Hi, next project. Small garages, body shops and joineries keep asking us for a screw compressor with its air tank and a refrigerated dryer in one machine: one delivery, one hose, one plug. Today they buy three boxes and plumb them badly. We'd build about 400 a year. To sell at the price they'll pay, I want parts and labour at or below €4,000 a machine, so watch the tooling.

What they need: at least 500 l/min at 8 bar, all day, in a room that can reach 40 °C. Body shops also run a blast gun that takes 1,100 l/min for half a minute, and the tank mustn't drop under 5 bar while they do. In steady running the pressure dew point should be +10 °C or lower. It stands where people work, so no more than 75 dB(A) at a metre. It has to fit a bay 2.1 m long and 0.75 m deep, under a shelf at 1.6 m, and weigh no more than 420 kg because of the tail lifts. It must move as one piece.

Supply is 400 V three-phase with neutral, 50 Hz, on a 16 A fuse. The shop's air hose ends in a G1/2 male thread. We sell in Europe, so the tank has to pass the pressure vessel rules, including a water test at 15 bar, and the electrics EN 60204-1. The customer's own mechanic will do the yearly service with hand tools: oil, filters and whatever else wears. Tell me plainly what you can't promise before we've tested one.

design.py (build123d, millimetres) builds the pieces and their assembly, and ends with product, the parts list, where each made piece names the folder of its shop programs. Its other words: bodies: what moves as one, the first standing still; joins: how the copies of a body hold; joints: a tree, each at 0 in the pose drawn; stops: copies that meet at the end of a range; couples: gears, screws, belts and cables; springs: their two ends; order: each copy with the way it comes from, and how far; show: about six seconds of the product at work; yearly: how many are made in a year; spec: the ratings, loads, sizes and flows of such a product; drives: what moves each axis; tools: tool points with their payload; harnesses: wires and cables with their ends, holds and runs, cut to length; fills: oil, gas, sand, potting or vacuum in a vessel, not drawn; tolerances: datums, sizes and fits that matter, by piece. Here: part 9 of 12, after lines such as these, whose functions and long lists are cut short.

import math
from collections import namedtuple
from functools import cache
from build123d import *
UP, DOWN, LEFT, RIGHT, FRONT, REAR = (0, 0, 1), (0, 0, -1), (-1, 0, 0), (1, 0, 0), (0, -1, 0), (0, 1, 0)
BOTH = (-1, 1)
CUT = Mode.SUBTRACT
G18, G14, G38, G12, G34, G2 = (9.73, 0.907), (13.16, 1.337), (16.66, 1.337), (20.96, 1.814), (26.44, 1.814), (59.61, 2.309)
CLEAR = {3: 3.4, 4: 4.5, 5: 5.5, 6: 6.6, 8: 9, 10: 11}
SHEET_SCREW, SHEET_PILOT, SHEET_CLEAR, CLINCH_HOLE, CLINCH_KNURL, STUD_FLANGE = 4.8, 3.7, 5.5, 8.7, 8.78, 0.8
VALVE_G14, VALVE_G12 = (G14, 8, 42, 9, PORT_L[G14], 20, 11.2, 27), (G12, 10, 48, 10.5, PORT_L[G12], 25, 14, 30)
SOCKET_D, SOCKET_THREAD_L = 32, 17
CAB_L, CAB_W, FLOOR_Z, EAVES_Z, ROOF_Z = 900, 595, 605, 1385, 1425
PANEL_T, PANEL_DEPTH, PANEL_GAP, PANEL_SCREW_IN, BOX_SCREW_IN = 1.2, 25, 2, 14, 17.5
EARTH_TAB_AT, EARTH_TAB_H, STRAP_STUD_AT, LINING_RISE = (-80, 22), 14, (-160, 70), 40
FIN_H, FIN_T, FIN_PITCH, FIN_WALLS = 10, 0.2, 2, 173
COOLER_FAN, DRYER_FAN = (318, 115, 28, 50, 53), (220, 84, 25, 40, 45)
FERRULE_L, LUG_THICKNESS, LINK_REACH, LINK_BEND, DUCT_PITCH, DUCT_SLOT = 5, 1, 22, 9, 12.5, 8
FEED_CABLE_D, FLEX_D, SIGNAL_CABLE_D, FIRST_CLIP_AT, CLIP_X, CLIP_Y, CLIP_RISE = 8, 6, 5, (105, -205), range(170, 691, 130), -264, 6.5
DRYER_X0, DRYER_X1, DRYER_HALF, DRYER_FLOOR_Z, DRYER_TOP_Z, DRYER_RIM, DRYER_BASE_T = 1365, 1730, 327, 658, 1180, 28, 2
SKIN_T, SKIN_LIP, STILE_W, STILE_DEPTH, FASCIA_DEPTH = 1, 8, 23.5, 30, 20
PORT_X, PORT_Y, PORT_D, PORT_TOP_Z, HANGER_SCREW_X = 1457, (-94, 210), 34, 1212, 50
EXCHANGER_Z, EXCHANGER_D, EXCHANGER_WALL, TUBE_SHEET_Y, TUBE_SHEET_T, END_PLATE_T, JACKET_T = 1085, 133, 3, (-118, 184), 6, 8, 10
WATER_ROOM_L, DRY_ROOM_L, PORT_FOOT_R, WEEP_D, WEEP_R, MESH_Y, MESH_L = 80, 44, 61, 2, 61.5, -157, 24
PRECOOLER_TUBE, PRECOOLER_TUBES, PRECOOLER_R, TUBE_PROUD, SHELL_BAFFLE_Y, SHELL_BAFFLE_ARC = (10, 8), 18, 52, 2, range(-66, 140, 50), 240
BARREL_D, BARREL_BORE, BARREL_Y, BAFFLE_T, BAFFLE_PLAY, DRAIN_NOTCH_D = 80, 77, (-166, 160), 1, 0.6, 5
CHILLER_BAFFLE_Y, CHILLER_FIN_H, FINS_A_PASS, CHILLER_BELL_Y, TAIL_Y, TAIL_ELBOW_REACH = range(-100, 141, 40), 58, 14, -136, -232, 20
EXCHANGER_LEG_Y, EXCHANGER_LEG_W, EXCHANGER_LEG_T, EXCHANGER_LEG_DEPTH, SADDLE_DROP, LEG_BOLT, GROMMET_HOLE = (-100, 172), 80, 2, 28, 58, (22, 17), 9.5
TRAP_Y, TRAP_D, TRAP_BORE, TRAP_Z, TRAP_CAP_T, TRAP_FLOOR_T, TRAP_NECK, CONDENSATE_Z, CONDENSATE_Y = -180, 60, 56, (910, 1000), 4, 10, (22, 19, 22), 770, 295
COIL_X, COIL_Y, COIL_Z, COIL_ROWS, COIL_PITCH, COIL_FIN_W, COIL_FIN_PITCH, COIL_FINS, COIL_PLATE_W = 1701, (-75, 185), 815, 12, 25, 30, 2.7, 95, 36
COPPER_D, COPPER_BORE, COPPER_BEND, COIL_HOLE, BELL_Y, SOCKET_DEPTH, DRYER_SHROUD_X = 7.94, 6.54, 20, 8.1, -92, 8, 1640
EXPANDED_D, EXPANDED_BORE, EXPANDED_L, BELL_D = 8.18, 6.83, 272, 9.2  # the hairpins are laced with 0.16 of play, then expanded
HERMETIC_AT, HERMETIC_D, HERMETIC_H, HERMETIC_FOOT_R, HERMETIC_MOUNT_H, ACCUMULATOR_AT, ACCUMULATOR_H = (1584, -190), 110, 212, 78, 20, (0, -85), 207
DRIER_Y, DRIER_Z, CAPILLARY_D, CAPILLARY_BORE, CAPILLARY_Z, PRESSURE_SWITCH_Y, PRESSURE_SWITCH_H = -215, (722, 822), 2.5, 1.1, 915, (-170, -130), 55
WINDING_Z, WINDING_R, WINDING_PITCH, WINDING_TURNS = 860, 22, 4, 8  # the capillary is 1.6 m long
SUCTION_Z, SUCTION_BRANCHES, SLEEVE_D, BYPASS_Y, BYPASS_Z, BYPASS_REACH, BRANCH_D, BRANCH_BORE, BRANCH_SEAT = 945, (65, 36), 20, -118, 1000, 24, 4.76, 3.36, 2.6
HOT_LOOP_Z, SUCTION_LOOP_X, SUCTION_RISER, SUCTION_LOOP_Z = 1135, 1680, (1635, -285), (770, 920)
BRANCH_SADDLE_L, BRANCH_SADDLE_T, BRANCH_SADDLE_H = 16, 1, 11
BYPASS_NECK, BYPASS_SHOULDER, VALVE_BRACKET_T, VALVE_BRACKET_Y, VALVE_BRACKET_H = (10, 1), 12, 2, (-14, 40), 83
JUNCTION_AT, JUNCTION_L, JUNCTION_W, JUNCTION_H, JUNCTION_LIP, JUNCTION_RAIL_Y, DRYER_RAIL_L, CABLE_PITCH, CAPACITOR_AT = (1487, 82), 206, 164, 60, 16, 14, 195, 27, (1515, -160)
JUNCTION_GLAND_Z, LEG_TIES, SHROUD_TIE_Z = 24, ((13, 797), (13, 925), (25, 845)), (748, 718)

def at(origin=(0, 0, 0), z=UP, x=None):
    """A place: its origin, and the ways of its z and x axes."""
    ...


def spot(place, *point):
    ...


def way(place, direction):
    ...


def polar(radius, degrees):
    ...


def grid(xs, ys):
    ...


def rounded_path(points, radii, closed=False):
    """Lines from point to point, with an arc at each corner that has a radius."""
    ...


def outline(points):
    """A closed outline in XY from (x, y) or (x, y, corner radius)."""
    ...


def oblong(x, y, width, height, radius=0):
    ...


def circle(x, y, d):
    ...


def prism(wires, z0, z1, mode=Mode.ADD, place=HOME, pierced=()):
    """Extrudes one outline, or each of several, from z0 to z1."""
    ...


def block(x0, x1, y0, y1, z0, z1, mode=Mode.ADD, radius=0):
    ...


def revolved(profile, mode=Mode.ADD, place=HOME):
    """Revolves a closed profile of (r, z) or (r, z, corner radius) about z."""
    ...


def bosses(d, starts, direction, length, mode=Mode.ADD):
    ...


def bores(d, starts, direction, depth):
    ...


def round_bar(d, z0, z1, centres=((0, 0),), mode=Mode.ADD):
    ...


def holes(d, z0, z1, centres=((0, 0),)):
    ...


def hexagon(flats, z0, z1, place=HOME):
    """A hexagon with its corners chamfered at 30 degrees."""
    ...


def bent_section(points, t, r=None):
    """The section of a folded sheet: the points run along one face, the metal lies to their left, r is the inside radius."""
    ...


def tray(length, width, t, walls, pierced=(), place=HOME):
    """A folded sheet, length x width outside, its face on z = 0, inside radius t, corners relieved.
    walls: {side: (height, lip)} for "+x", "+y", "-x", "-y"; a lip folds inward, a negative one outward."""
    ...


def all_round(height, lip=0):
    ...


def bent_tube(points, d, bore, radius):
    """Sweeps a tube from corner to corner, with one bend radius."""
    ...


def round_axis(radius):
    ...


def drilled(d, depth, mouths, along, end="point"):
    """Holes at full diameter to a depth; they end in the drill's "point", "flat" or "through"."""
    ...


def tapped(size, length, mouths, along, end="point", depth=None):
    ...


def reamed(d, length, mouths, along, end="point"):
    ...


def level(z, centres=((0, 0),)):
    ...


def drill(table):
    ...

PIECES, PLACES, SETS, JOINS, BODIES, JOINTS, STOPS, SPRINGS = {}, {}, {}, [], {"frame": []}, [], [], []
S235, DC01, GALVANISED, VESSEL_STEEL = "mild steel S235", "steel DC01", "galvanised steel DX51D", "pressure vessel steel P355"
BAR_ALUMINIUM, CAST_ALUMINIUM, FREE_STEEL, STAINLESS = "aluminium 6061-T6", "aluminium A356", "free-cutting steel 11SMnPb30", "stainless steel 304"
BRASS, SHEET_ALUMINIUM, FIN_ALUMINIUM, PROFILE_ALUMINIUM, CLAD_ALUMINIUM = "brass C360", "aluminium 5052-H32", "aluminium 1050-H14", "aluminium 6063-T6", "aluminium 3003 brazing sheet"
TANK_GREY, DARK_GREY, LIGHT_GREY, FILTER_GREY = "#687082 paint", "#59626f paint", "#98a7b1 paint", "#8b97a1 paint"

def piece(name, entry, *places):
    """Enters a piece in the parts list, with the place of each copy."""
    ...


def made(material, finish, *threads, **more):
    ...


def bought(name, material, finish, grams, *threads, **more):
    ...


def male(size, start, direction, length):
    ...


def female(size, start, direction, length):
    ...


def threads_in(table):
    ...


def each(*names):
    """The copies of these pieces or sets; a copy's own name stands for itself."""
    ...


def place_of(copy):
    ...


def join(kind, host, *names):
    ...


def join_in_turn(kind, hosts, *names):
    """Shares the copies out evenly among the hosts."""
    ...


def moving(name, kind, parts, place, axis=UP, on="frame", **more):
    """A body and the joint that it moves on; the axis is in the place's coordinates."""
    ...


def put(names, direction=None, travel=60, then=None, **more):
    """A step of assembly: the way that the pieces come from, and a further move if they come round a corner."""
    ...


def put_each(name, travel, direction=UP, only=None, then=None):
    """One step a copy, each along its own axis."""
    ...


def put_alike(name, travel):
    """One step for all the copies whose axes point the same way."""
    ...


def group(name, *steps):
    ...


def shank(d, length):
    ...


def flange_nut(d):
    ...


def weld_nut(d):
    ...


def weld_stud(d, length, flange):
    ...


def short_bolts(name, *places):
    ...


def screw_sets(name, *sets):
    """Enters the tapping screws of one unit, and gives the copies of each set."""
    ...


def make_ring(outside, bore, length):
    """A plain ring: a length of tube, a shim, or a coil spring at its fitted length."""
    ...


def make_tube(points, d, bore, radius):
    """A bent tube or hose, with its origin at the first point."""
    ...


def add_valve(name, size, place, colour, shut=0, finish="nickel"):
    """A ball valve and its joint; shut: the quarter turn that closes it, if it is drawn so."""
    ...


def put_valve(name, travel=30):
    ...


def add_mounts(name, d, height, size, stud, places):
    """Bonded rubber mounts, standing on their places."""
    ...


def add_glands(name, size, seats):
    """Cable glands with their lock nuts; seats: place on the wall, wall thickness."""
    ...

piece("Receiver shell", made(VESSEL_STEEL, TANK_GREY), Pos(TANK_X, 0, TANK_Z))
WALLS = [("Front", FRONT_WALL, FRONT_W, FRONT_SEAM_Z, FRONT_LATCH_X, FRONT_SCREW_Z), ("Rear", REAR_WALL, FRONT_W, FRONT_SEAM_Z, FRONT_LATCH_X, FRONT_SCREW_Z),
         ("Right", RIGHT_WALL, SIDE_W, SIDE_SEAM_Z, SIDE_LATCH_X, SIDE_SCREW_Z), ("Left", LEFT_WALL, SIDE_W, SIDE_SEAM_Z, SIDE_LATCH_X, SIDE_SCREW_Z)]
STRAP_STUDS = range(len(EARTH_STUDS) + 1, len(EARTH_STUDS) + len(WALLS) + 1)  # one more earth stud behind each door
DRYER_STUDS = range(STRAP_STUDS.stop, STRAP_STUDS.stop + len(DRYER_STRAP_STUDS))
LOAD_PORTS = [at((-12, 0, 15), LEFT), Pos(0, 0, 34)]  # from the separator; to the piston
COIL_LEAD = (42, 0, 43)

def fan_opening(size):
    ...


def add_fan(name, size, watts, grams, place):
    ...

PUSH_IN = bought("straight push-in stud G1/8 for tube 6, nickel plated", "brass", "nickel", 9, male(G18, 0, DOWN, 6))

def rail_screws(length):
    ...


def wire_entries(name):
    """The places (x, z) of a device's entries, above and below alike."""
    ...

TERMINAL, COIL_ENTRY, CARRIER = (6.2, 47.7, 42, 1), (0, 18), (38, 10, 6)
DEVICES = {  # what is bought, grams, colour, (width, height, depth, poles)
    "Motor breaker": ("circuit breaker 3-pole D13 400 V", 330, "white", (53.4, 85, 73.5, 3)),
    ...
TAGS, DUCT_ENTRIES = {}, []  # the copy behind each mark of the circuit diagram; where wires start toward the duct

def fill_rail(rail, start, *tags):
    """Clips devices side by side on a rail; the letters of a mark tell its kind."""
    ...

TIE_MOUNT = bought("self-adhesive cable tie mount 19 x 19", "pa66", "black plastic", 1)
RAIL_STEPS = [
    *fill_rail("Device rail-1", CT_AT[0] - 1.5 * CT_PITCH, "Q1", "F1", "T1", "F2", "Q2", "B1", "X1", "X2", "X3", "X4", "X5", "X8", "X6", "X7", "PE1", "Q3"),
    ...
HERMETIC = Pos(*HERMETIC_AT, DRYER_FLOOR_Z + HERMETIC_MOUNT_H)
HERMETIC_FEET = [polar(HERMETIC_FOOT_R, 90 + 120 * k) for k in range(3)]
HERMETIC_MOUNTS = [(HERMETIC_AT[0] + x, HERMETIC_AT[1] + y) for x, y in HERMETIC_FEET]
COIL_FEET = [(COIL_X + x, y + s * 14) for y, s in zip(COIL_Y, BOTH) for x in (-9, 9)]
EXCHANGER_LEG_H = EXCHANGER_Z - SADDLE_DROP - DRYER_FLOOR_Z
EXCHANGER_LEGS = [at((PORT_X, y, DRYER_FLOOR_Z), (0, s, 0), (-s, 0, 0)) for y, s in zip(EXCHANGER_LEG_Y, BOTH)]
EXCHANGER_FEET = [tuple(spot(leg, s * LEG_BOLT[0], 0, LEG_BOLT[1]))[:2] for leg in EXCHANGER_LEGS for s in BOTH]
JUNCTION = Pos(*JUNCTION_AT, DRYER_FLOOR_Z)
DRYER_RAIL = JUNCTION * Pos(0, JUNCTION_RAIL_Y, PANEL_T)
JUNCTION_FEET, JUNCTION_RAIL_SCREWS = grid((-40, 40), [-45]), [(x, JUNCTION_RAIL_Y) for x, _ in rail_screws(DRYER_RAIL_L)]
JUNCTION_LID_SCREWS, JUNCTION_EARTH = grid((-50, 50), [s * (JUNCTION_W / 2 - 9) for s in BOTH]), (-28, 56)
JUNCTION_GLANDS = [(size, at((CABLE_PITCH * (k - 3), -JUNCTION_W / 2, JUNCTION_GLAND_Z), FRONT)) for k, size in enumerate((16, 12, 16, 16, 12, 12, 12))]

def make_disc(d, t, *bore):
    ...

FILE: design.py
moving("dryer switch", "hinge", ["Switch rocker"], PLACES["Switch rocker"][0], REAR, range=[0, 16], holds_by=each("Switch housing", "Switch rocker"))

# ---------------------------------------------------------------- Dryer's exchanger
# Wet air enters the shell at the front and winds round the precooler tubes to the rear, comes forward through the barrel between the chilled fins,
# drops its water in the front room, and goes back through the demister and inside the tubes to the rear room and the outlet.

EXCHANGER, TRAP = at((PORT_X, 0, EXCHANGER_Z), REAR, LEFT), Pos(PORT_X, TRAP_Y, 0)
EXCHANGER_BORE, DRYER_PORT_L = EXCHANGER_D - 2 * EXCHANGER_WALL, PORT_TOP_Z - EXCHANGER_Z - PORT_FOOT_R
SHEET_FACES = [y + s * TUBE_SHEET_T for y, s in zip(TUBE_SHEET_Y, BOTH)]
SHELL_ENDS = SHEET_FACES[0] - WATER_ROOM_L, SHEET_FACES[1] + DRY_ROOM_L
PRECOOLER_L = SHEET_FACES[1] - SHEET_FACES[0] + 2 * TUBE_PROUD
DRUMS = {  # ends; size, place and side of the opening
    "Exchanger shell": (TUBE_SHEET_Y, PORT_D + 0.2, PORT_Y[0], 1),
    "Water room": ((SHELL_ENDS[0], SHEET_FACES[0]), TRAP_NECK[0] + 0.2, TRAP_Y, -1),
    "Dry room": ((SHEET_FACES[1], SHELL_ENDS[1]), PORT_D + 0.2, PORT_Y[1], 1),
}
PRECOOLER_AXES = [polar(PRECOOLER_R, 360 * k / PRECOOLER_TUBES) for k in range(PRECOOLER_TUBES)]
CHILLER_AXES = [polar(COIL_PITCH, 60 * k - 60) for k in range(6)]  # in the order of the refrigerant's flow
TAIL_AXES, IN_CHILLER_BELL = CHILLER_AXES[::5], CHILLER_BELL_Y + SOCKET_DEPTH
TAIL_ELBOWS = [Pos(spot(EXCHANGER, x, y, TAIL_Y - TAIL_ELBOW_REACH)) for x, y in TAIL_AXES]
TUBE_HOLES = [drilled(PRECOOLER_TUBE[0] + 0.1, TUBE_SHEET_T, level(0, PRECOOLER_AXES), UP, "through")]
WEEP_HOLE = [drilled(WEEP_D, TUBE_SHEET_T, [(0, -WEEP_R, 0)], UP, "through")]  # lets the precooler's water on to the trap
TAIL_HOLES, TRAP_DRAIN = [drilled(round(COPPER_D), END_PLATE_T, level(0, TAIL_AXES), UP, "through")], [tapped(G14, TRAP_FLOOR_T, level(0), UP, "through")]
TRAP_VALVE = TRAP * at((0, 0, TRAP_Z[0] - TRAP_FLOOR_T), DOWN, LEFT)
TIMED_DRAIN = at(spot(TRAP_VALVE, 0, 0, VALVE_G14[2] - VALVE_G14[3]), DOWN, REAR)
GROMMET_Z = [z - DRYER_FLOOR_Z for z in (CONDENSATE_Z, spot(TIMED_DRAIN, *COIL_LEAD).Z)]


def make_drum(name):
    ends, opening, y, side = DRUMS[name]
    with BuildPart() as drum:
        prism(circle(0, 0, EXCHANGER_D), *ends, pierced=[circle(0, 0, EXCHANGER_BORE)])
        bores(opening, [(0, 0, y)], (0, side, 0), EXCHANGER_D)
    return drum.part


def make_bulkhead(t, table=(), *bore):
    """A tube sheet or an end plate."""
    with BuildPart() as plate:
        add(make_disc(EXCHANGER_D, t, *bore))
        drill(table)
    return plate.part


def make_shell_baffle():
    """Its window is at -y."""
    r, edge = (EXCHANGER_BORE - BAFFLE_PLAY) / 2, 90 - SHELL_BAFFLE_ARC / 2
    with BuildPart() as baffle:
        prism(round_axis(r), 0, BAFFLE_T, pierced=[circle(0, 0, BARREL_D + 0.2), *[circle(x, y, PRECOOLER_TUBE[0] + BAFFLE_PLAY) for x, y in PRECOOLER_AXES]])
        prism(outline([(0, 0), polar(2 * r, 180 - edge), (0, -2 * r), polar(2 * r, edge)]), 0, BAFFLE_T, CUT)
        holes(DRAIN_NOTCH_D, 0, BAFFLE_T, [(0, r)])
    return baffle.part


def chiller_fin_corners():
    """A disc that fits the barrel, cut back above and below to let the air by."""
    r, half = (BARREL_BORE - BAFFLE_PLAY) / 2, CHILLER_FIN_H / 2
    chord = math.sqrt(r**2 - half**2)
    return [corner for s in BOTH for corner in ((s * chord, -s * half), (s * r**2 / chord, 0, r - 0.1), (s * chord, s * half))]


def make_fin_pack(corners, tubes, count):
    """Stacked plate fins; a collar round each tube carries the heat and reaches to the next fin."""
    with BuildPart() as pack:
        with BuildSketch(*[Plane.XY.offset(k * COIL_FIN_PITCH) for k in range(count)]):
            add(Face(outline(corners), [circle(x, y, COIL_HOLE + 2 * FIN_T) for x, y in tubes]))
        extrude(amount=FIN_T, dir=UP)
        with Locations(*tubes):
            add(make_ring(COIL_HOLE + 2 * FIN_T, COIL_HOLE, (count - 1) * COIL_FIN_PITCH + FIN_T))
    return pack.part


EVAPORATOR_FINS = chiller_fin_corners(), CHILLER_AXES, FINS_A_PASS
CHILLER_BAFFLE_HOLES = [reamed(COIL_HOLE, BAFFLE_T, level(0, CHILLER_AXES), UP, "through")]


def make_evaporator_baffle():
    """Its window is at -y."""
    r = (BARREL_BORE - BAFFLE_PLAY / 2) / 2
    with BuildPart() as baffle:
        round_bar(2 * r, 0, BAFFLE_T)
        block(-r, r, -r, -CHILLER_FIN_H / 2, 0, BAFFLE_T, CUT)
        holes(DRAIN_NOTCH_D, 0, BAFFLE_T, [(0, r)])
        drill(CHILLER_BAFFLE_HOLES)
    return baffle.part


def make_demister():
    with BuildPart() as mesh:
        prism(circle(0, 0, EXCHANGER_BORE - BAFFLE_PLAY), 0, MESH_L, pierced=[circle(0, 0, BARREL_D + 0.2)])
        holes(12, 0, MESH_L, [polar(PRECOOLER_R, 30 * k + 15) for k in range(12)])
        holes(2 * DRAIN_NOTCH_D, 0, MESH_L, [(0, -WEEP_R)])
    return mesh.part


def make_tail_elbow(line_d):
    """Its origin is on the corner; the tail comes from +y, the line from below."""
    mouth = TAIL_ELBOW_REACH + SOCKET_DEPTH
    with BuildPart() as bend:
        bent_tube([(0, mouth, 0), (0, 0, 0), (0, 0, -mouth)], COPPER_D + 1.5, COPPER_BORE, 12)
        round_bar(COPPER_D, -mouth, -TAIL_ELBOW_REACH)
        bores(COPPER_D + 0.08, [(0, mouth, 0)], FRONT, SOCKET_DEPTH)
        holes(line_d + 0.08, -mouth, -TAIL_ELBOW_REACH)
    return bend.part


def make_exchanger_leg():
    """A channel that stands on y = 0, its top cut to the shell."""
    t, walls = EXCHANGER_LEG_T, {side: (EXCHANGER_LEG_DEPTH, 0) for side in ("+x", "-x", "-y")}
    with BuildPart() as leg:
        tray(EXCHANGER_LEG_W, EXCHANGER_LEG_H, t, walls, place=Pos(0, EXCHANGER_LEG_H / 2))
        holes(EXCHANGER_D, 0, t, [(0, EXCHANGER_Z - DRYER_FLOOR_Z)])
        holes(GROMMET_HOLE, 0, t, grid([0], GROMMET_Z))
        bores(7.5, [(s * LEG_BOLT[0], 0, LEG_BOLT[1]) for s in BOTH], (0, 1, 0), t)
    return leg.part


def make_grommet():
    """The sheet lies on z = 0."""
    bore, neck, rim, t = FLEX_D / 2, GROMMET_HOLE / 2, GROMMET_HOLE / 2 + 2, EXCHANGER_LEG_T
    with BuildPart() as grommet:
        revolved([(bore, -2), (rim, -2, 1), (rim, 0), (neck, 0), (neck, t), (rim, t), (rim, t + 2, 1), (bore, t + 2)])
    return grommet.part


def cold_body(cover, mode):
    """The shell and the trap, with so much cover round them."""
    round_bar(EXCHANGER_D + 2 * cover, SHELL_ENDS[0] - END_PLATE_T - cover, SHELL_ENDS[1] + END_PLATE_T + cover, mode=mode)
    bosses(TRAP_D + 2 * cover, [(0, 0, TRAP_Y)], (0, -1, 0), EXCHANGER_Z - TRAP_Z[0] + TRAP_FLOOR_T, mode)


def jacket_room(mode):
    """What the jacket leaves free: the cold body, and the ways out for ports, tails and legs."""
    cold_body(0.2, mode)
    bosses(PORT_D + 1, [(0, 0, y) for y in PORT_Y], (0, 1, 0), EXCHANGER_D / 2 + 2 * JACKET_T, mode)
    prism(oblong(0, TAIL_AXES[0][1], COIL_PITCH + 10, 10, 5), SHELL_ENDS[0] - END_PLATE_T - 2 * JACKET_T, SHELL_ENDS[0], mode)
    for y, s in zip(EXCHANGER_LEG_Y, BOTH):
        prism(oblong(-EXCHANGER_D / 2, y + s * EXCHANGER_LEG_DEPTH / 2, 40, EXCHANGER_LEG_DEPTH + 1, 3), -EXCHANGER_D / 2, EXCHANGER_D / 2, mode, Plane.YZ.location)


def make_left_jacket():
    with BuildPart() as jacket:
        cold_body(JACKET_T, Mode.ADD)
        jacket_room(CUT)
        split(bisect_by=Plane.YZ)
    return jacket.part


def make_right_jacket():
    with BuildPart() as jacket:
        mirror(make_left_jacket(), Plane.YZ)
    return jacket.part


def u_tube(length, start=0):
    """Two legs along y, the second a row higher."""
    return [(0, start, 0), (0, length, 0), (0, length, COIL_PITCH), (0, start, COIL_PITCH)], COPPER_D, COPPER_BORE, COIL_PITCH / 2


def between_chiller_tubes(k):
    """The place of a U-tube from one of the evaporator's tubes to the next."""
    return Pos(spot(EXCHANGER, *CHILLER_AXES[k], IN_CHILLER_BELL)) * Rot(0, 60 * k - 30, 0)


IN_BELL = BELL_Y + SOCKET_DEPTH
HAIRPIN, RETURN_BEND = u_tube(COIL_Y[1] + 20 - IN_BELL, -SOCKET_DEPTH), u_tube(-24)


def make_hairpin(expanded=True):
    """Once it is laced, both legs are expanded into the fins, and their ends belled for the return bends."""
    r, bore, bell = EXPANDED_D / 2, EXPANDED_BORE / 2, COPPER_D / 2 + 0.04
    with BuildPart() as hairpin:
        bent_tube(*HAIRPIN)
        for leg in [at((0, 0, z), REAR) for z in (0, COIL_PITCH)] * expanded:
            revolved([(0, -SOCKET_DEPTH), (BELL_D / 2, -SOCKET_DEPTH), (BELL_D / 2, 0), (r, 3), (r, EXPANDED_L), (0, EXPANDED_L)], place=leg)
            revolved([(0, -SOCKET_DEPTH), (bell, -SOCKET_DEPTH), (bell, 0), (bore, 3), (bore, EXPANDED_L), (0, EXPANDED_L)], CUT, leg)
    return hairpin.part


BEND_FITTING = bought("copper return bend 7.94, centres 25", "copper", "copper", 9)
for drum_name in DRUMS:
    piece(drum_name, made(STAINLESS, "steel"), EXCHANGER)
piece("Front tube sheet", made(STAINLESS, "steel"), EXCHANGER * Pos(0, 0, SHEET_FACES[0]))
piece("Rear tube sheet", made(STAINLESS, "steel"), EXCHANGER * Pos(0, 0, TUBE_SHEET_Y[1]))
piece("Front end plate", made(STAINLESS, "steel"), EXCHANGER * Pos(0, 0, SHELL_ENDS[0] - END_PLATE_T))
piece("Rear end plate", made(STAINLESS, "steel"), EXCHANGER * Pos(0, 0, SHELL_ENDS[1]))
piece("Precooler tube", made("copper", "copper"), *[EXCHANGER * Pos(x, y, SHEET_FACES[0] - TUBE_PROUD) for x, y in PRECOOLER_AXES])
piece("Shell baffle", made(STAINLESS, "steel"), *[EXCHANGER * Pos(0, 0, y) * Rot(0, 0, 180 * k) for k, y in enumerate(SHELL_BAFFLE_Y)])
piece("Evaporator barrel", made(STAINLESS, "steel"), EXCHANGER * Pos(0, 0, BARREL_Y[0]))
piece("Evaporator fin pack", made(FIN_ALUMINIUM, "aluminium"), *[EXCHANGER * Pos(0, 0, y + COIL_FIN_PITCH) for y in CHILLER_BAFFLE_Y[:-1]])
piece("Evaporator baffle", made(SHEET_ALUMINIUM, "aluminium"), *[EXCHANGER * Pos(0, 0, y) * Rot(0, 0, 180 * k) for k, y in enumerate(CHILLER_BAFFLE_Y)])
piece("Evaporator hairpin", made("copper", "copper", folder="hairpin", set=True), *map(between_chiller_tubes, (0, 2, 4)))
piece("Evaporator bend", BEND_FITTING, *map(between_chiller_tubes, (1, 3)))
piece("Evaporator tail", made("copper", "copper"), *[EXCHANGER * Pos(x, y, TAIL_Y) for x, y in TAIL_AXES])
piece("Capillary elbow", bought("copper brazing elbow, 7.94 to capillary", "copper", "copper", 16), TAIL_ELBOWS[0])
piece("Suction elbow", bought("copper brazing elbow 7.94", "copper", "copper", 14), TAIL_ELBOWS[1])
piece("Demister", bought("knitted wire demister ring, for a bore of 127 round a tube of 80, 24 thick", STAINLESS, "steel", 40), EXCHANGER * Pos(0, 0, MESH_Y))
piece("Dryer port", made(STAINLESS, FILTER_GREY, female(G12, 0, DOWN, SOCKET_THREAD_L)), *[Pos(PORT_X, y, PORT_TOP_Z) for y in PORT_Y])
piece("Exchanger leg", made(STAINLESS, "steel"), *EXCHANGER_LEGS)
short_bolts("Leg bolt", *[at((x, y, DRYER_FLOOR_Z - DRYER_BASE_T), DOWN) for x, y in EXCHANGER_FEET])
piece("Leg nut", flange_nut(6), *[Pos(x, y, DRYER_FLOOR_Z + EXCHANGER_LEG_T) for x, y in EXCHANGER_FEET])
piece("Leg grommet", bought("rubber grommet, bore 6, for a hole of 9.5 in sheet of 2", "rubber NBR", "black rubber", 0.6), *[leg * Pos(0, z) for z in GROMMET_Z for leg in EXCHANGER_LEGS][:3])
piece("Leg tie mount", TIE_MOUNT, *[EXCHANGER_LEGS[0] * at((x, z - DRYER_FLOOR_Z, 0), DOWN, REAR) for x, z in LEG_TIES])
piece("Left jacket", made("foam", "black foam"), EXCHANGER)
piece("Right jacket", made("foam", "black foam"), EXCHANGER)
piece("Trap riser", made(STAINLESS, "steel"), TRAP * Pos(0, 0, TRAP_Z[1]))
piece("Trap top", made(STAINLESS, "steel"), TRAP * Pos(0, 0, TRAP_Z[1]))
piece("Trap shell", made(STAINLESS, "steel"), TRAP * Pos(0, 0, TRAP_Z[0]))
piece("Trap bottom", made(STAINLESS, "steel", *threads_in(TRAP_DRAIN)), TRAP * Pos(0, 0, TRAP_Z[0] - TRAP_FLOOR_T))
add_valve("Trap valve", VALVE_G14, TRAP_VALVE, "red plastic")
piece("Timed drain", bought("timed condensate solenoid valve G1/4, 230 V 18 W, 16 bar", "brass", "black plastic", 320, male(G14, 0, DOWN, 8), female(G18, 34, DOWN, 8)), TIMED_DRAIN)
piece("Drain fitting", PUSH_IN, TIMED_DRAIN * LOAD_PORTS[1])
add_glands("Drain gland", 12, [(at((PORT_X, CONDENSATE_Y, DRYER_FLOOR_Z - DRYER_BASE_T), DOWN), DRYER_BASE_T)])

# TIG welds; "solder" is silver brazing by torch, and "press" that the hairpins are expanded into their fins
join("weld", "Front tube sheet", "Exchanger shell", "Water room", "Evaporator barrel")
join("weld", "Rear tube sheet", "Exchanger shell", "Dry room")
join("weld", "Evaporator barrel", "Shell baffle", "Demister")  # tacked
join("weld", "Exchanger shell", "Dryer port-1", "Exchanger leg")
join("weld", "Dry room", "Dryer port-2", "Rear end plate")
join("weld", "Water room", "Trap riser", "Front end plate")
join("weld", "Trap top", "Trap riser")
join("weld", "Trap shell", "Trap top", "Trap bottom")
join("solder", "Front tube sheet", "Precooler tube")
join("solder", "Rear tube sheet", "Precooler tube")
join("press", "Evaporator hairpin-1", "Evaporator fin pack", "Evaporator baffle")
join("press", "Evaporator fin pack-1", *each("Evaporator hairpin")[1:])
join_in_turn("solder", each("Evaporator hairpin"), "Evaporator tail-1", "Evaporator bend-1", "Evaporator bend", "Evaporator bend-2", "Evaporator tail-2")
join("solder", "Evaporator tail-1", "Front end plate", "Capillary elbow")
join("solder", "Evaporator tail-2", "Front end plate", "Suction elbow")
join("glue", "Exchanger shell", "Left jacket", "Right jacket")
join("glue", "Exchanger leg-1", "Leg tie mount")

EXCHANGER_STEPS = [
    group("evaporator", put("Evaporator baffle-7"), put("Evaporator hairpin", REAR, 300), put(["Evaporator fin pack", *each("Evaporator baffle")[:-1]], FRONT, 300),
          put(["Evaporator bend", "Evaporator tail"], FRONT, 20)),
    group("water trap", put("Trap shell"), put("Trap top", UP), put("Trap bottom", DOWN), put("Trap riser", UP)),
    group("exchanger", put("Front tube sheet"), put("Evaporator barrel", REAR), put("Shell baffle", REAR, 240), put("Precooler tube", REAR, 300), put("Exchanger shell", REAR, 320),
          put("Rear tube sheet", REAR), put("Dry room", REAR), put("Rear end plate", REAR), put("@evaporator", FRONT, 340), put("Demister", FRONT, 100), put("Water room", FRONT, 120),
          put("Front end plate", FRONT), put(["Capillary elbow", "Suction elbow"], FRONT, 20), put("Dryer port", UP), put("@water trap", DOWN), put("Exchanger leg", DOWN),
          put_valve("Trap valve"), put("Timed drain", DOWN, 20), put("Drain fitting", DOWN, 20), put(["Leg grommet", "Leg tie mount"], REAR, 20)),
]

# ---------------------------------------------------------------- Dryer's refrigerant circuit

ROW_Z = [(k - (COIL_ROWS - 1) / 2) * COIL_PITCH for k in range(COIL_ROWS)]
COIL_MID_Y, COIL_H, SHROUD_SCREW_Z = sum(COIL_Y) / 2, COIL_ROWS * COIL_PITCH, (-125, 100, 125)
DRYER_SHROUD = at((DRYER_SHROUD_X, COIL_MID_Y, COIL_Z), RIGHT, REAR)
TOP_ROW, BOTTOM_ROW, COPPER_TUBE = COIL_Z + ROW_Z[-1], COIL_Z + ROW_Z[0], (COPPER_D, COPPER_BORE, COPPER_BEND)
CHILLER_IN, CHILLER_OUT = [spot(corner, 0, 0, -TAIL_ELBOW_REACH) for corner in TAIL_ELBOWS]
SUCTION_STUB = spot(HERMETIC, *ACCUMULATOR_AT, ACCUMULATOR_H - SOCKET_DEPTH)
SUCTION_RUN = [Vector(x, CHILLER_OUT.Y, SUCTION_Z) for x in (CHILLER_OUT.X, SUCTION_LOOP_X)]
SUCTION_LOOP = [Vector(SUCTION_LOOP_X, CHILLER_OUT.Y, SUCTION_LOOP_Z[0]), *[Vector(*SUCTION_RISER, z) for z in SUCTION_LOOP_Z], Vector(SUCTION_STUB.X, SUCTION_STUB.Y, SUCTION_LOOP_Z[1])]
# Branches are brazed into saddles on top of three lines, near their fixed ends: both ends of the bypass, the access valve, and the two pressure switches
BRANCHES = {"Hot gas line": [Vector(COIL_X, BYPASS_Y, TOP_ROW)],
            "Suction line": [SUCTION_RUN[0] + (along, 0, 0) for along in SUCTION_BRANCHES],
            "Liquid line": [Vector(COIL_X, y, BOTTOM_ROW) for y in PRESSURE_SWITCH_Y]}
BYPASS_FROM, BYPASS_TO, ACCESS_FOOT, *SWITCH_FEET = [p + (0, 0, BRANCH_SEAT) for points in BRANCHES.values() for p in points]
VALVE_BRACKET, SHROUD_FLANGE_X = Pos(COIL_X, BYPASS_Y, BYPASS_Z - BYPASS_SHOULDER), COIL_X - COIL_PLATE_W / 2 - SKIN_T
SHROUD_SCREWS = grid([y + s * 10 for y, s in zip(COIL_Y, BOTH)], [COIL_Z + z for z in SHROUD_SCREW_Z[::-1]])  # the first two also hold the valve's bracket
BYPASS = at((COIL_X, BYPASS_Y, BYPASS_Z), UP, Vector(BYPASS_FROM.X - BYPASS_TO.X, BYPASS_FROM.Y - BYPASS_TO.Y).normalized())
LINES = {
    "Bypass inlet": ([BYPASS_FROM, spot(BYPASS, 0, 0, SOCKET_DEPTH - BYPASS_REACH)], BRANCH_D, BRANCH_BORE, COPPER_BEND),
    "Bypass line": ([spot(BYPASS, SOCKET_DEPTH - BYPASS_REACH, 0, 0), (BYPASS_TO.X, BYPASS_TO.Y, BYPASS_Z), BYPASS_TO], BRANCH_D, BRANCH_BORE, COPPER_BEND),
    "Hot gas line": ([spot(HERMETIC, 0, 0, HERMETIC_H + 15 - SOCKET_DEPTH), (*HERMETIC_AT, HOT_LOOP_Z), *[(COIL_X, HERMETIC_AT[1], z) for z in (HOT_LOOP_Z, TOP_ROW)], (COIL_X, IN_BELL, TOP_ROW)], *COPPER_TUBE),
    "Liquid line": ([(COIL_X, IN_BELL, BOTTOM_ROW), (COIL_X, DRIER_Y, BOTTOM_ROW), (COIL_X, DRIER_Y, DRIER_Z[0] + SOCKET_DEPTH)], *COPPER_TUBE),
    "Suction line": ([CHILLER_OUT, *SUCTION_RUN, *SUCTION_LOOP, SUCTION_STUB], *COPPER_TUBE),
}
CAPILLARY_FOOT = Vector(COIL_X, DRIER_Y, DRIER_Z[1] - SOCKET_DEPTH)
WINDING_START = Vector(0, 0, WINDING_Z - CAPILLARY_FOOT.Z)
WINDING_END_X = COIL_X - WINDING_TURNS * WINDING_PITCH
CAPILLARY_RUN = [Vector(p) - CAPILLARY_FOOT for p in ((WINDING_END_X, DRIER_Y, WINDING_Z), (WINDING_END_X, DRIER_Y, CAPILLARY_Z), (CHILLER_IN.X, CHILLER_IN.Y, CAPILLARY_Z), CHILLER_IN)]


def branch_holes(name):
    return [drilled(round(BRANCH_D, 1), 2, [p - Vector(LINES[name][0][0]) + (0, 0, COPPER_D / 2) for p in BRANCHES[name]], DOWN, "through")]


def make_branched_line(name):
    with BuildPart() as line:
        add(make_tube(*LINES[name]))
        drill(branch_holes(name))
    return line.part


def make_capillary():
    """It rises from the drier, winds toward -x, and goes on to the evaporator."""
    turn = Edge.make_helix(WINDING_PITCH, WINDING_PITCH, WINDING_R)
    winding = [at(WINDING_START + (-k * WINDING_PITCH, WINDING_R, 0), LEFT, FRONT) * turn for k in range(WINDING_TURNS)]
    path = Wire([Edge.make_line((0, 0, 0), WINDING_START), *winding, *rounded_path(CAPILLARY_RUN, [0, COPPER_BEND, COPPER_BEND, 0])])
    with BuildPart() as tube:
        add(Solid.sweep(Face(circle(0, 0, CAPILLARY_D), [circle(0, 0, CAPILLARY_BORE)]), path))
    return tube.part


def make_suction_sleeve():
    """Its origin is the suction line's."""
    start, *corners, end = [p - CHILLER_OUT for p in LINES["Suction line"][0]]
    bare = Vector(0, 0, SOCKET_DEPTH + 2)
    with BuildPart() as sleeve:
        bent_tube([start - bare, *corners, end + bare], SLEEVE_D, COPPER_D + 0.1, COPPER_BEND)
        bores(BRANCH_D + 2 * BRANCH_SADDLE_T + 0.5, [p - CHILLER_OUT for p in BRANCHES["Suction line"]], UP, SLEEVE_D)
        bores(COPPER_D + 2 * BRANCH_SADDLE_T + 0.2, [p - CHILLER_OUT - (BRANCH_SADDLE_L / 2, 0, 0) for p in BRANCHES["Suction line"]], RIGHT, BRANCH_SADDLE_L)
    return sleeve.part


def make_pressure_switch():
    """A snap disc and its contacts, potted on a copper stub."""
    with BuildPart() as switch:
        revolved([(BRANCH_BORE / 2, 0), (BRANCH_D / 2, 0), (BRANCH_D / 2, 25), (10, 27), (10, 33), (11.5, 33), (11.5, PRESSURE_SWITCH_H, 2), (0, PRESSURE_SWITCH_H), (0, 25), (BRANCH_BORE / 2, 25)])
    return switch.part


def make_branch_saddle():
    """It lies on a line that runs along x."""
    outside, start = COPPER_D + 2 * BRANCH_SADDLE_T, [(-BRANCH_SADDLE_L / 2, 0, 0)]
    with BuildPart() as saddle:
        bosses(outside, start, RIGHT, BRANCH_SADDLE_L)
        split(bisect_by=Plane.XY)
        round_bar(BRANCH_D + 2 * BRANCH_SADDLE_T, 0, BRANCH_SADDLE_H)
        bores(COPPER_D + 0.06, start, RIGHT, BRANCH_SADDLE_L)
        holes(BRANCH_D + 0.1, 0, BRANCH_SADDLE_H)
    return saddle.part


def make_valve_bracket():
    """Its origin is on the shelf, under the bypass valve."""
    wall, origin = SHROUD_FLANGE_X - VALVE_BRACKET_T - COIL_X, VALVE_BRACKET.position
    with BuildPart() as bracket:
        prism(bent_section([(12, 0), (wall, 0), (wall, -VALVE_BRACKET_H)], VALVE_BRACKET_T), -VALVE_BRACKET_Y[1], -VALVE_BRACKET_Y[0], place=Plane.XZ.location)
        holes(BYPASS_NECK[0] + 1, -VALVE_BRACKET_T, 0)
        bores(SHEET_CLEAR, [(wall, y - origin.Y, z - origin.Z) for y, z in SHROUD_SCREWS[:2]], RIGHT, VALVE_BRACKET_T)
    return bracket.part


def make_bypass_valve():
    """An angle valve under its diaphragm head; it opens when the suction pressure falls to the freezing point's."""
    with BuildPart() as valve:
        revolved([(0, -BYPASS_REACH), (5, -BYPASS_REACH), (5, -BYPASS_SHOULDER), (10, -BYPASS_SHOULDER), (10, 14), (22, 18), (22, 22), (10, 28), (10, 56), (7, 56), (7, 68, 2), (0, 68)])
        bosses(10, [(0, 0, 0)], LEFT, BYPASS_REACH)
        for port in (DOWN, LEFT):
            bores(BRANCH_D + 0.1, [Vector(port) * (BYPASS_REACH - SOCKET_DEPTH)], port, SOCKET_DEPTH)
        holes(BRANCH_BORE, -BYPASS_REACH, 3)
        bores(3, [(0, 0, 0)], LEFT, BYPASS_REACH)
    return valve.part


def make_access_valve():
    with BuildPart() as valve:
        round_bar(BRANCH_D, 0, 25)
        hexagon(11, 20, 28)
        round_bar(11.1, 28, 40)  # 7/16 UNF, for a flare nut SAE J513 1/4
        holes(3, 0, 40)
    return valve.part


def make_run_capacitor():
    with BuildPart() as can:
        revolved([(0, 0), (15, 0, 2), (15, 58, 1), (0, 58)])
        shank(8, 12)
    return can.part


CONDENSER_FINS = [(a * COIL_FIN_W / 2, b * COIL_H / 2) for a, b in ((-1, -1), (1, -1), (1, 1), (-1, 1))], grid([0], ROW_Z), COIL_FINS
COIL_PLATE_HOLES = [reamed(COIL_HOLE, SKIN_T, level(0, grid([0], ROW_Z)), UP, "through")]


def make_coil_plate():
    height = 2 * (COIL_Z - DRYER_FLOOR_Z)
    with BuildPart() as plate:
        tray(COIL_PLATE_W, height, SKIN_T, {"+x": (16, 0), "-x": (16, 0), "-y": (22, 0)})
        drill(COIL_PLATE_HOLES)
        bores(SHEET_PILOT, [(x, -height / 2, 14) for x in (-9, 9)], (0, 1, 0), SKIN_T)
        bores(SHEET_PILOT, [(-COIL_PLATE_W / 2, y, 10) for y in SHROUD_SCREW_Z], RIGHT, COIL_PLATE_W)
    return plate.part


def make_condenser_shroud():
    width, depth = COIL_Y[1] - COIL_Y[0], COIL_X - COIL_PLATE_W / 2 - DRYER_SHROUD_X
    with BuildPart() as shroud:
        tray(width, COIL_H, SKIN_T, {**all_round(depth), "+x": (depth, -16), "-x": (depth, -16)}, fan_opening(DRYER_FAN))
        holes(SHEET_CLEAR, depth - SKIN_T, depth, grid([s * (width / 2 + 10) for s in BOTH], SHROUD_SCREW_Z))
    return shroud.part


def make_hermetic_compressor():
    r, (x, y) = HERMETIC_D / 2, ACCUMULATOR_AT
    with BuildPart() as compressor:
        prism(outline([(*polar(HERMETIC_FOOT_R + 28, 90 + 120 * k), 14) for k in range(3)]), 0, 3, pierced=[circle(a, b, CLEAR[6]) for a, b in HERMETIC_FEET])
        revolved([(0, 3), (r, 3, 15), (r, HERMETIC_H, 18), (6.5, HERMETIC_H), (6.5, HERMETIC_H + 15), (0, HERMETIC_H + 15)])
        revolved([(0, 70), (24, 70, 12), (24, ACCUMULATOR_H - 15, 12), (6.5, ACCUMULATOR_H - 15), (6.5, ACCUMULATOR_H), (0, ACCUMULATOR_H)], place=Pos(x, y))
        bent_tube([(x, y, 75), (x, y, 40), (x / 2, y / 2, 40)], 13, 0, 18)
        block(-14, 14, 14, 40, HERMETIC_H - 8, HERMETIC_H + 22, radius=5)  # terminal cover
        holes(COPPER_D + 0.1, HERMETIC_H + 15 - SOCKET_DEPTH, HERMETIC_H + 15)
        holes(COPPER_D + 0.1, ACCUMULATOR_H - SOCKET_DEPTH, ACCUMULATOR_H, [ACCUMULATOR_AT])
    return compressor.part


def make_filter_drier():
    length, inlet, outlet = DRIER_Z[1] - DRIER_Z[0], COPPER_D / 2 + 0.05, CAPILLARY_D / 2 + 0.05
    with BuildPart() as drier:
        revolved([(inlet, 0), (inlet + 1, 0), (inlet + 1, 10), (9.5, 18), (9.5, length - 20), (outlet + 1, length - 10), (outlet + 1, length), (outlet, length),
                  (outlet, length - SOCKET_DEPTH), (0.8, length - SOCKET_DEPTH), (4, SOCKET_DEPTH), (inlet, SOCKET_DEPTH)])
    return drier.part


def make_terminal_box():
    walls = {**all_round(JUNCTION_H), "+y": (JUNCTION_H, JUNCTION_LIP), "-y": (JUNCTION_H, JUNCTION_LIP)}
    with BuildPart() as box:
        tray(JUNCTION_L, JUNCTION_W, PANEL_T, walls, [circle(*JUNCTION_EARTH, 8), *[circle(x, y, SHEET_CLEAR) for x, y in JUNCTION_FEET + JUNCTION_RAIL_SCREWS]])
        holes(SHEET_PILOT, JUNCTION_H - PANEL_T, JUNCTION_H, JUNCTION_LID_SCREWS)
        for size, seat in JUNCTION_GLANDS:
            prism(circle(0, 0, size + 0.5), -PANEL_T, 0, CUT, seat)
    return box.part


def make_terminal_lid():
    with BuildPart() as lid:
        prism(oblong(0, 0, JUNCTION_L + 4, JUNCTION_W + 4, 4), 0, PANEL_T, pierced=[circle(x, y, SHEET_CLEAR) for x, y in JUNCTION_LID_SCREWS])
    return lid.part


piece("Bypass valve", bought("hot gas bypass valve, angle, solder 4.76, R134a, opens below 2.1 bar, neck M10 x 1", "brass", "brass", 300, male(BYPASS_NECK, -BYPASS_REACH, UP, BYPASS_REACH - BYPASS_SHOULDER)), BYPASS)
piece("Valve bracket", made(DC01, "black paint"), VALVE_BRACKET)
piece("Bypass nut", bought("thin hexagon nut M10 x 1, 14 across flats", "brass", "brass", 2, female(BYPASS_NECK, 0, UP, 4)), VALVE_BRACKET * at((0, 0, -VALVE_BRACKET_T), DOWN))
piece("Branch saddle", bought("copper brazing saddle, line 7.94, branch 4.76", "copper", "copper", 3),
      *[at(p, UP, RIGHT if name == "Suction line" else REAR) for name, points in BRANCHES.items() for p in points])
piece("Access valve", bought("access valve 1/4 SAE with core and copper stub 4.76", "brass", "brass", 16), Pos(ACCESS_FOOT))
piece("High pressure switch", bought("cartridge pressure switch, opens at 20 bar, 250 V 6 A, with stub 4.76 and lead", "pbt", "black plastic", 35), Pos(SWITCH_FEET[0]))
piece("Fan pressure switch", bought("cartridge pressure switch, closes at 11 bar, 250 V 6 A, with stub 4.76 and lead", "pbt", "black plastic", 35), Pos(SWITCH_FEET[1]))
piece("Run capacitor", bought("motor run capacitor 10 uF 450 V, 30 x 58, stud M8, with cable", "pp", "white plastic", 55, male(8, 0, DOWN, 12)), Pos(*CAPACITOR_AT, DRYER_FLOOR_Z))
piece("Capacitor nut", weld_nut(8), at((*CAPACITOR_AT, DRYER_FLOOR_Z - DRYER_BASE_T), DOWN))
piece("Condenser fin pack", made(FIN_ALUMINIUM, "aluminium"), at((COIL_X, COIL_Y[1] - COIL_FIN_PITCH, COIL_Z), FRONT))
piece("Hairpin", made("copper", "copper", set=True), *[Pos(COIL_X, IN_BELL, COIL_Z + z) for z in ROW_Z[::2]])
piece("Return bend", BEND_FITTING, *[Pos(COIL_X, IN_BELL, COIL_Z + z) for z in ROW_Z[1:-1:2]])
piece("Coil plate", made(GALVANISED, "zinc steel"), *[at((COIL_X, y, COIL_Z), (0, s, 0), (-s, 0, 0)) for y, s in zip(COIL_Y, BOTH)])

COIL_FIXINGS, SHROUD_FIXINGS = screw_sets(
    "Coil screw", [at((x, y, DRYER_FLOOR_Z - DRYER_BASE_T), DOWN) for x, y in COIL_FEET],
    [at((SHROUD_FLANGE_X - VALVE_BRACKET_T * (k < 2), y, z), LEFT) for k, (y, z) in enumerate(SHROUD_SCREWS)])
piece("Condenser shroud", made(GALVANISED, "black paint"), DRYER_SHROUD)
piece("Shroud tie mount", TIE_MOUNT, *[at((DRYER_SHROUD_X + 16, COIL_Y[0], z), FRONT, (1, 0, 1)) for z in SHROUD_TIE_Z])
piece("Hermetic compressor", bought("rotary hermetic compressor with accumulator, R134a, 230 V 260 W, with thermal cut-out", "steel", "black paint", 7800), HERMETIC)
add_mounts("Hermetic mount", 25, HERMETIC_MOUNT_H, 6, 18, [Pos(x, y, DRYER_FLOOR_Z) for x, y in HERMETIC_MOUNTS])
piece("Hermetic mount nut", flange_nut(6), *[at((x, y, z), d) for z, d in ((DRYER_FLOOR_Z - DRYER_BASE_T, DOWN), (HERMETIC.position.Z + 3, UP)) for x, y in HERMETIC_MOUNTS])
piece("Filter drier", bought("copper filter drier 19 x 100, 7.94 to capillary", "copper", "copper", 45), Pos(COIL_X, DRIER_Y, DRIER_Z[0]))
for line_name, (line_points, *_) in LINES.items():
    piece(line_name, made("copper", "copper"), Pos(Vector(line_points[0])))
piece("Capillary", made("copper", "copper"), Pos(CAPILLARY_FOOT))
piece("Suction sleeve", bought("slit closed-cell insulating tube 8 x 6, self-sealing, 700 long", "foam", "black foam", 11, flexible=True), Pos(CHILLER_OUT))
piece("Terminal box", made(GALVANISED, "zinc steel"), JUNCTION)
JUNCTION_FIXINGS, JUNCTION_LID_FIXINGS, DRYER_RAIL_FIXINGS = screw_sets(
    "Terminal box screw", [JUNCTION * Pos(x, y, PANEL_T) for x, y in JUNCTION_FEET],
    [JUNCTION * Pos(x, y, JUNCTION_H + PANEL_T) for x, y in JUNCTION_LID_SCREWS],
    [DRYER_RAIL * Pos(x, y, 1) for x, y in rail_screws(DRYER_RAIL_L)])
piece("Terminal lid", made(GALVANISED, "zinc steel"), JUNCTION * Pos(0, 0, JUNCTION_H))
for gland_name, gland_size in (("Cable gland", 16), ("Flex gland", 12)):
    add_glands(gland_name, gland_size, [(JUNCTION * seat, PANEL_T) for size, seat in JUNCTION_GLANDS if size == gland_size])
piece("Dryer earth stud", weld_stud(6, 16, 7.5), JUNCTION * Pos(*JUNCTION_EARTH))
piece("Dryer earth nut", flange_nut(6), JUNCTION * Pos(*JUNCTION_EARTH, PANEL_T + LUG_THICKNESS))
piece("Dryer rail", bought(f"top-hat rail 35 x 7.5, {DRYER_RAIL_L} long", "zinc steel", "zinc steel", 66), DRYER_RAIL)

join("weld", "Dryer base", "Dryer earth stud", "Capacitor nut")
join("glue", "Condenser shroud", "Shroud tie mount")
join("glue", "Suction line", "Suction sleeve")
join("press", "Hairpin-1", "Condenser fin pack", "Coil plate")  # the tubes are expanded into them
join("press", "Condenser fin pack", *each("Hairpin")[1:])
join_in_turn("solder", each("Hairpin")[:-1], "Return bend")  # silver brazing by torch, as on all the refrigerant lines
join_in_turn("solder", each("Hairpin")[1:], "Return bend")
join("solder", "Hot gas line", "Hermetic compressor", each("Hairpin")[-1])
join("solder", "Liquid line", "Hairpin-1", "Filter drier", "High pressure switch", "Fan pressure switch")
join("solder", "Capillary", "Filter drier", "Capillary elbow")
join("solder", "Suction line", "Suction elbow", "Hermetic compressor", "Bypass line", "Access valve")
join("solder", "Bypass inlet", "Hot gas line", "Bypass valve")
join("solder", "Bypass valve", "Bypass line")
join_in_turn("solder", [f"{name}-1" for name, points in BRANCHES.items() for _ in points], "Branch saddle")
join_in_turn("solder", each("Bypass inlet", "Bypass line", "Access valve", "High pressure switch", "Fan pressure switch"), "Branch saddle")

# One group of terminals behind each gland: feed, timed drain, switch, compressor, high pressure switch, fan switch, fan
DRYER_TERMINALS = ["X21 X22 PE6", "X23 X24 PE7", "X25 X26 X27 X28", "X29 X30 PE8", "X31 X32", "X33 X34", "X35 X36 PE9"]
DRYER_RAIL_STEPS = [step for (_, seat), tags in zip(JUNCTION_GLANDS, map(str.split, DRYER_TERMINALS)) for step in fill_rail("Dryer rail-1", seat.position.X - len(tags) * TERMINAL[0] / 2, *tags)]
DRYER_STEPS = [
    *EXCHANGER_STEPS,
    group("terminal box", put("Terminal box"), put(["Cable gland", "Flex gland"], FRONT, 20), put(["Cable gland nut", "Flex gland nut"], REAR, 25, (0, 0, 70))),
    group("condenser", put("Coil plate-2"), put("Hairpin", REAR, 300), put("Condenser fin pack", FRONT, 300), put("Coil plate-1", FRONT, 30), put("Return bend", FRONT, 30),
          put(["Hot gas line", "Liquid line"], FRONT, 30), put(["Filter drier", "Branch saddle-1", "Branch saddle-4", "Branch saddle-5"], UP, 20), put(["High pressure switch", "Fan pressure switch"], UP, 20),
          put("Condenser shroud", LEFT), put(SHROUD_FIXINGS[2:], LEFT), put("Shroud tie mount", FRONT, 20), *add_fan("Condenser fan", DRYER_FAN, 16, 1100, DRYER_SHROUD)),
    group("bypass", put("Bypass valve"), put("Valve bracket", DOWN, 20), put("Bypass nut", DOWN, 20), put("Bypass inlet", DOWN, 20), put("Bypass line", way(BYPASS, LEFT), 20)),
    group("fascia", put("Dryer fascia"), put(["Instrument pocket", "Earth tab-6"], REAR, 30), put(["Dryer gauge", "Dryer gauge dial", "Dryer gauge pointer", "Dryer gauge glass"], FRONT), put("Gauge screw", FRONT, 30),
          put(["Switch housing", "Switch rocker"], FRONT)),
    group("hood", put("Dryer lid"), put("Dryer post", DOWN), put("@fascia", FRONT), put("Dryer back", REAR),
          *put_each("Fascia screw", 18, only=(1, 2, 3, 4), then=(0, 90, 0)), *put_each("Fascia screw", 18, only=(5, 6, 7, 8), then=(0, -90, 0))),
    group("dryer right side", put("Dryer right side"), put([*each("Panel hook")[:2], "Earth tab-7"], LEFT, 20)),
    group("dryer left side", put("Dryer left side"), put([*each("Panel hook")[2:], "Earth tab-8"], RIGHT, 20)),
    group("dryer", put("Dryer base"), put("Capacitor nut", DOWN), put(["Dryer earth stud", *[f"Earth stud-{n}" for n in DRYER_STUDS]], UP), put(["Dryer mount plate", "Dryer mount rubber"], DOWN), put(each("Dryer mount nut")[:4], UP),
          put("@terminal box", UP), put("Dryer rail", UP, 70), put([*JUNCTION_FIXINGS, *DRYER_RAIL_FIXINGS, "Dryer earth nut"], UP, 80), *DRYER_RAIL_STEPS,
          put(["Hermetic mount plate", "Hermetic mount rubber"], UP), put(each("Hermetic mount nut")[:3], DOWN), put("Hermetic compressor", UP), put(each("Hermetic mount nut")[3:], UP, 260),
          put("@condenser", UP, 330), put(COIL_FIXINGS, DOWN), put("Capillary", UP, 12, (0, -120, 0)), put("Suction line", UP, 12, (0, -120, 0)),
          put(["Branch saddle-2", "Branch saddle-3"], UP), put("@bypass", UP, 100), put(SHROUD_FIXINGS[:2], LEFT), put(["Access valve", "Run capacitor"], UP),
          put(["Drain gland", "Dryer gland nut"], DOWN), put(["Drain gland nut", "Dryer gland"], UP), put("@exchanger", UP, 400), put("Leg bolt", DOWN),
          put(each("Leg nut")[:2], UP, 40, (0, -200, 0)), put(each("Leg nut")[2:], UP, 40, (0, 160, 0)),
          put([f"Earth nut-{n}" for n in DRYER_STUDS], UP, 30), put("Suction sleeve", in_place="opened"), put("Left jacket", LEFT, 80), put("Right jacket", RIGHT, 70, (0, 0, 270)),
          put("@hood", UP, 560), put("Dryer post screw", DOWN), put("Port plate", UP), put("Port plate screw", UP), put("Terminal lid", UP, 10, (-240, 0, 0)), put(JUNCTION_LID_FIXINGS, UP, 30),
          put("@dryer right side", UP, 10, (40, 0, 0)), put("@dryer left side", UP, 10, (-40, 0, 0)), *put_alike("Side screw", 20)),
]


# ---------------------------------------------------------------- Wiring


def entry(mark):
    """The copy, mouth and way out of a wire entry such as "K1.3": odd numbers lie above, even ones below."""
    tag, number = mark.split(".")
    name, side, place = TAGS[tag].rsplit("-", 1)[0], 1 if int(number) % 2 else -1, place_of(TAGS[tag])
    x, z = wire_entries(name)[(int(number) - 1) // 2]
    return TAGS[tag], spot(place, x, side * DEVICES[name][3][1] / 2, z), way(place, (0, side, 0))


def row_of(by, copy, out, mouths):
    return {"on": copy, "by": by, "at": list(sum(mouths, Vector()) / len(mouths)), "out": list(out), "pins": {str(k + 1): list(p) for k, p in enumerate(mouths)}}


def ferrules(marks):
    entries = [entry(mark) for mark in marks.split()]
    return row_of("ferrule", entries[0][0], entries[0][2], [mouth for _, mouth, _ in entries])


def end_on(copy, by, point, out):
    return {"on": copy, "by": by, "at": list(spot(place_of(copy), *point)), "out": list(way(place_of(copy), out))}


def open_end(x, z):
    """It goes on behind the machine."""
    return {"by": "open", "at": [x, DRYER_HALF + 3, z], "out": list(FRONT)}


def plug_in(ref):
    return {"board": "Controller board-1", "ref": ref, "keyed": "coding pins"}


def held_by(copy):
    """A gland, a grommet, a clip, or a tie on a mount; a cable of 5 to 8 lies on a mount's bridge."""
    grips = {"gland": ("by", 17, UP), "grommet": ("by", 1, UP), "clip": ("by", 0, RIGHT), "mount": ("tie", 8.5, RIGHT)}
    word, height, along = next(grip for kind, grip in grips.items() if kind in copy)
    return {word: copy, "at": list(spot(place_of(copy), 0, 0, height)), "along": list(way(place_of(copy), along))}


def cable(name, after, kind, d, start, run, end, *cores, cover=None):
    """run: free lengths, points and the copies that hold it; cores: net, colour and amps, from pin 1 on; cover: beyond the last hold."""
    holds = {f"h{k}": step if isinstance(step, dict) else held_by(step) for k, step in enumerate(run) if isinstance(step, (str, dict))}
    via = ["a", *[f"h{k}" if f"h{k}" in holds else step for k, step in enumerate(run)], "b"]
    made_up = {"kind": kind, "d": d, "from": "a", "to": "b", **({"cores": [[net, str(k + 1), str(k + 1), colour, amps] for k, (net, colour, amps) in enumerate(cores)]} if cores else {})}
    runs = [via]
    if cover:
        last = via.index([*holds][-1])
        runs = [via[:last + 1], {"via": via[last:], "cover": cover}]
    return {"name": name, "after": after, "ends": {"a": start, "b": end}, "holds": holds, "runs": runs, "cables": [made_up]}


def lug(number, out, lugs_below=0):
    stud = f"Earth stud-{number}"
    return {"on": stud, "by": "ring M6", "at": list(spot(place_of(stud), 0, 0, STUD_FLANGE + lugs_below * LUG_THICKNESS)), "out": list(out)}


def earth_bond(name, after, start, run, end, size=6):
    return {"name": f"{name} earth bond", "after": after, "ends": {"a": start, "b": end}, "runs": [["a", *run, "b"]], "wires": [["PE", "a.1", "b.1", f"{size} mm2 green-yellow 600 V", 0]]}


def door_strap(k):
    """Its receptacle is pulled off the door's tab when the door is lifted away."""
    (side, wall), stud = WALLS[k][:2], STRAP_STUDS[k]
    tab = end_on(f"Earth tab-{k + 1}", "spade 6.3", (0, 0, EARTH_TAB_H), UP)
    crest = spot(wall, (STRAP_STUD_AT[0] + EARTH_TAB_AT[0]) / 2 + 15, FLOOR_Z + 50, STRAP_STUD_AT[1])
    return earth_bond(f"{side} door", f"Earth nut-{stud}", lug(stud, way(wall, RIGHT)), [130, list(crest)], tab, 2.5)
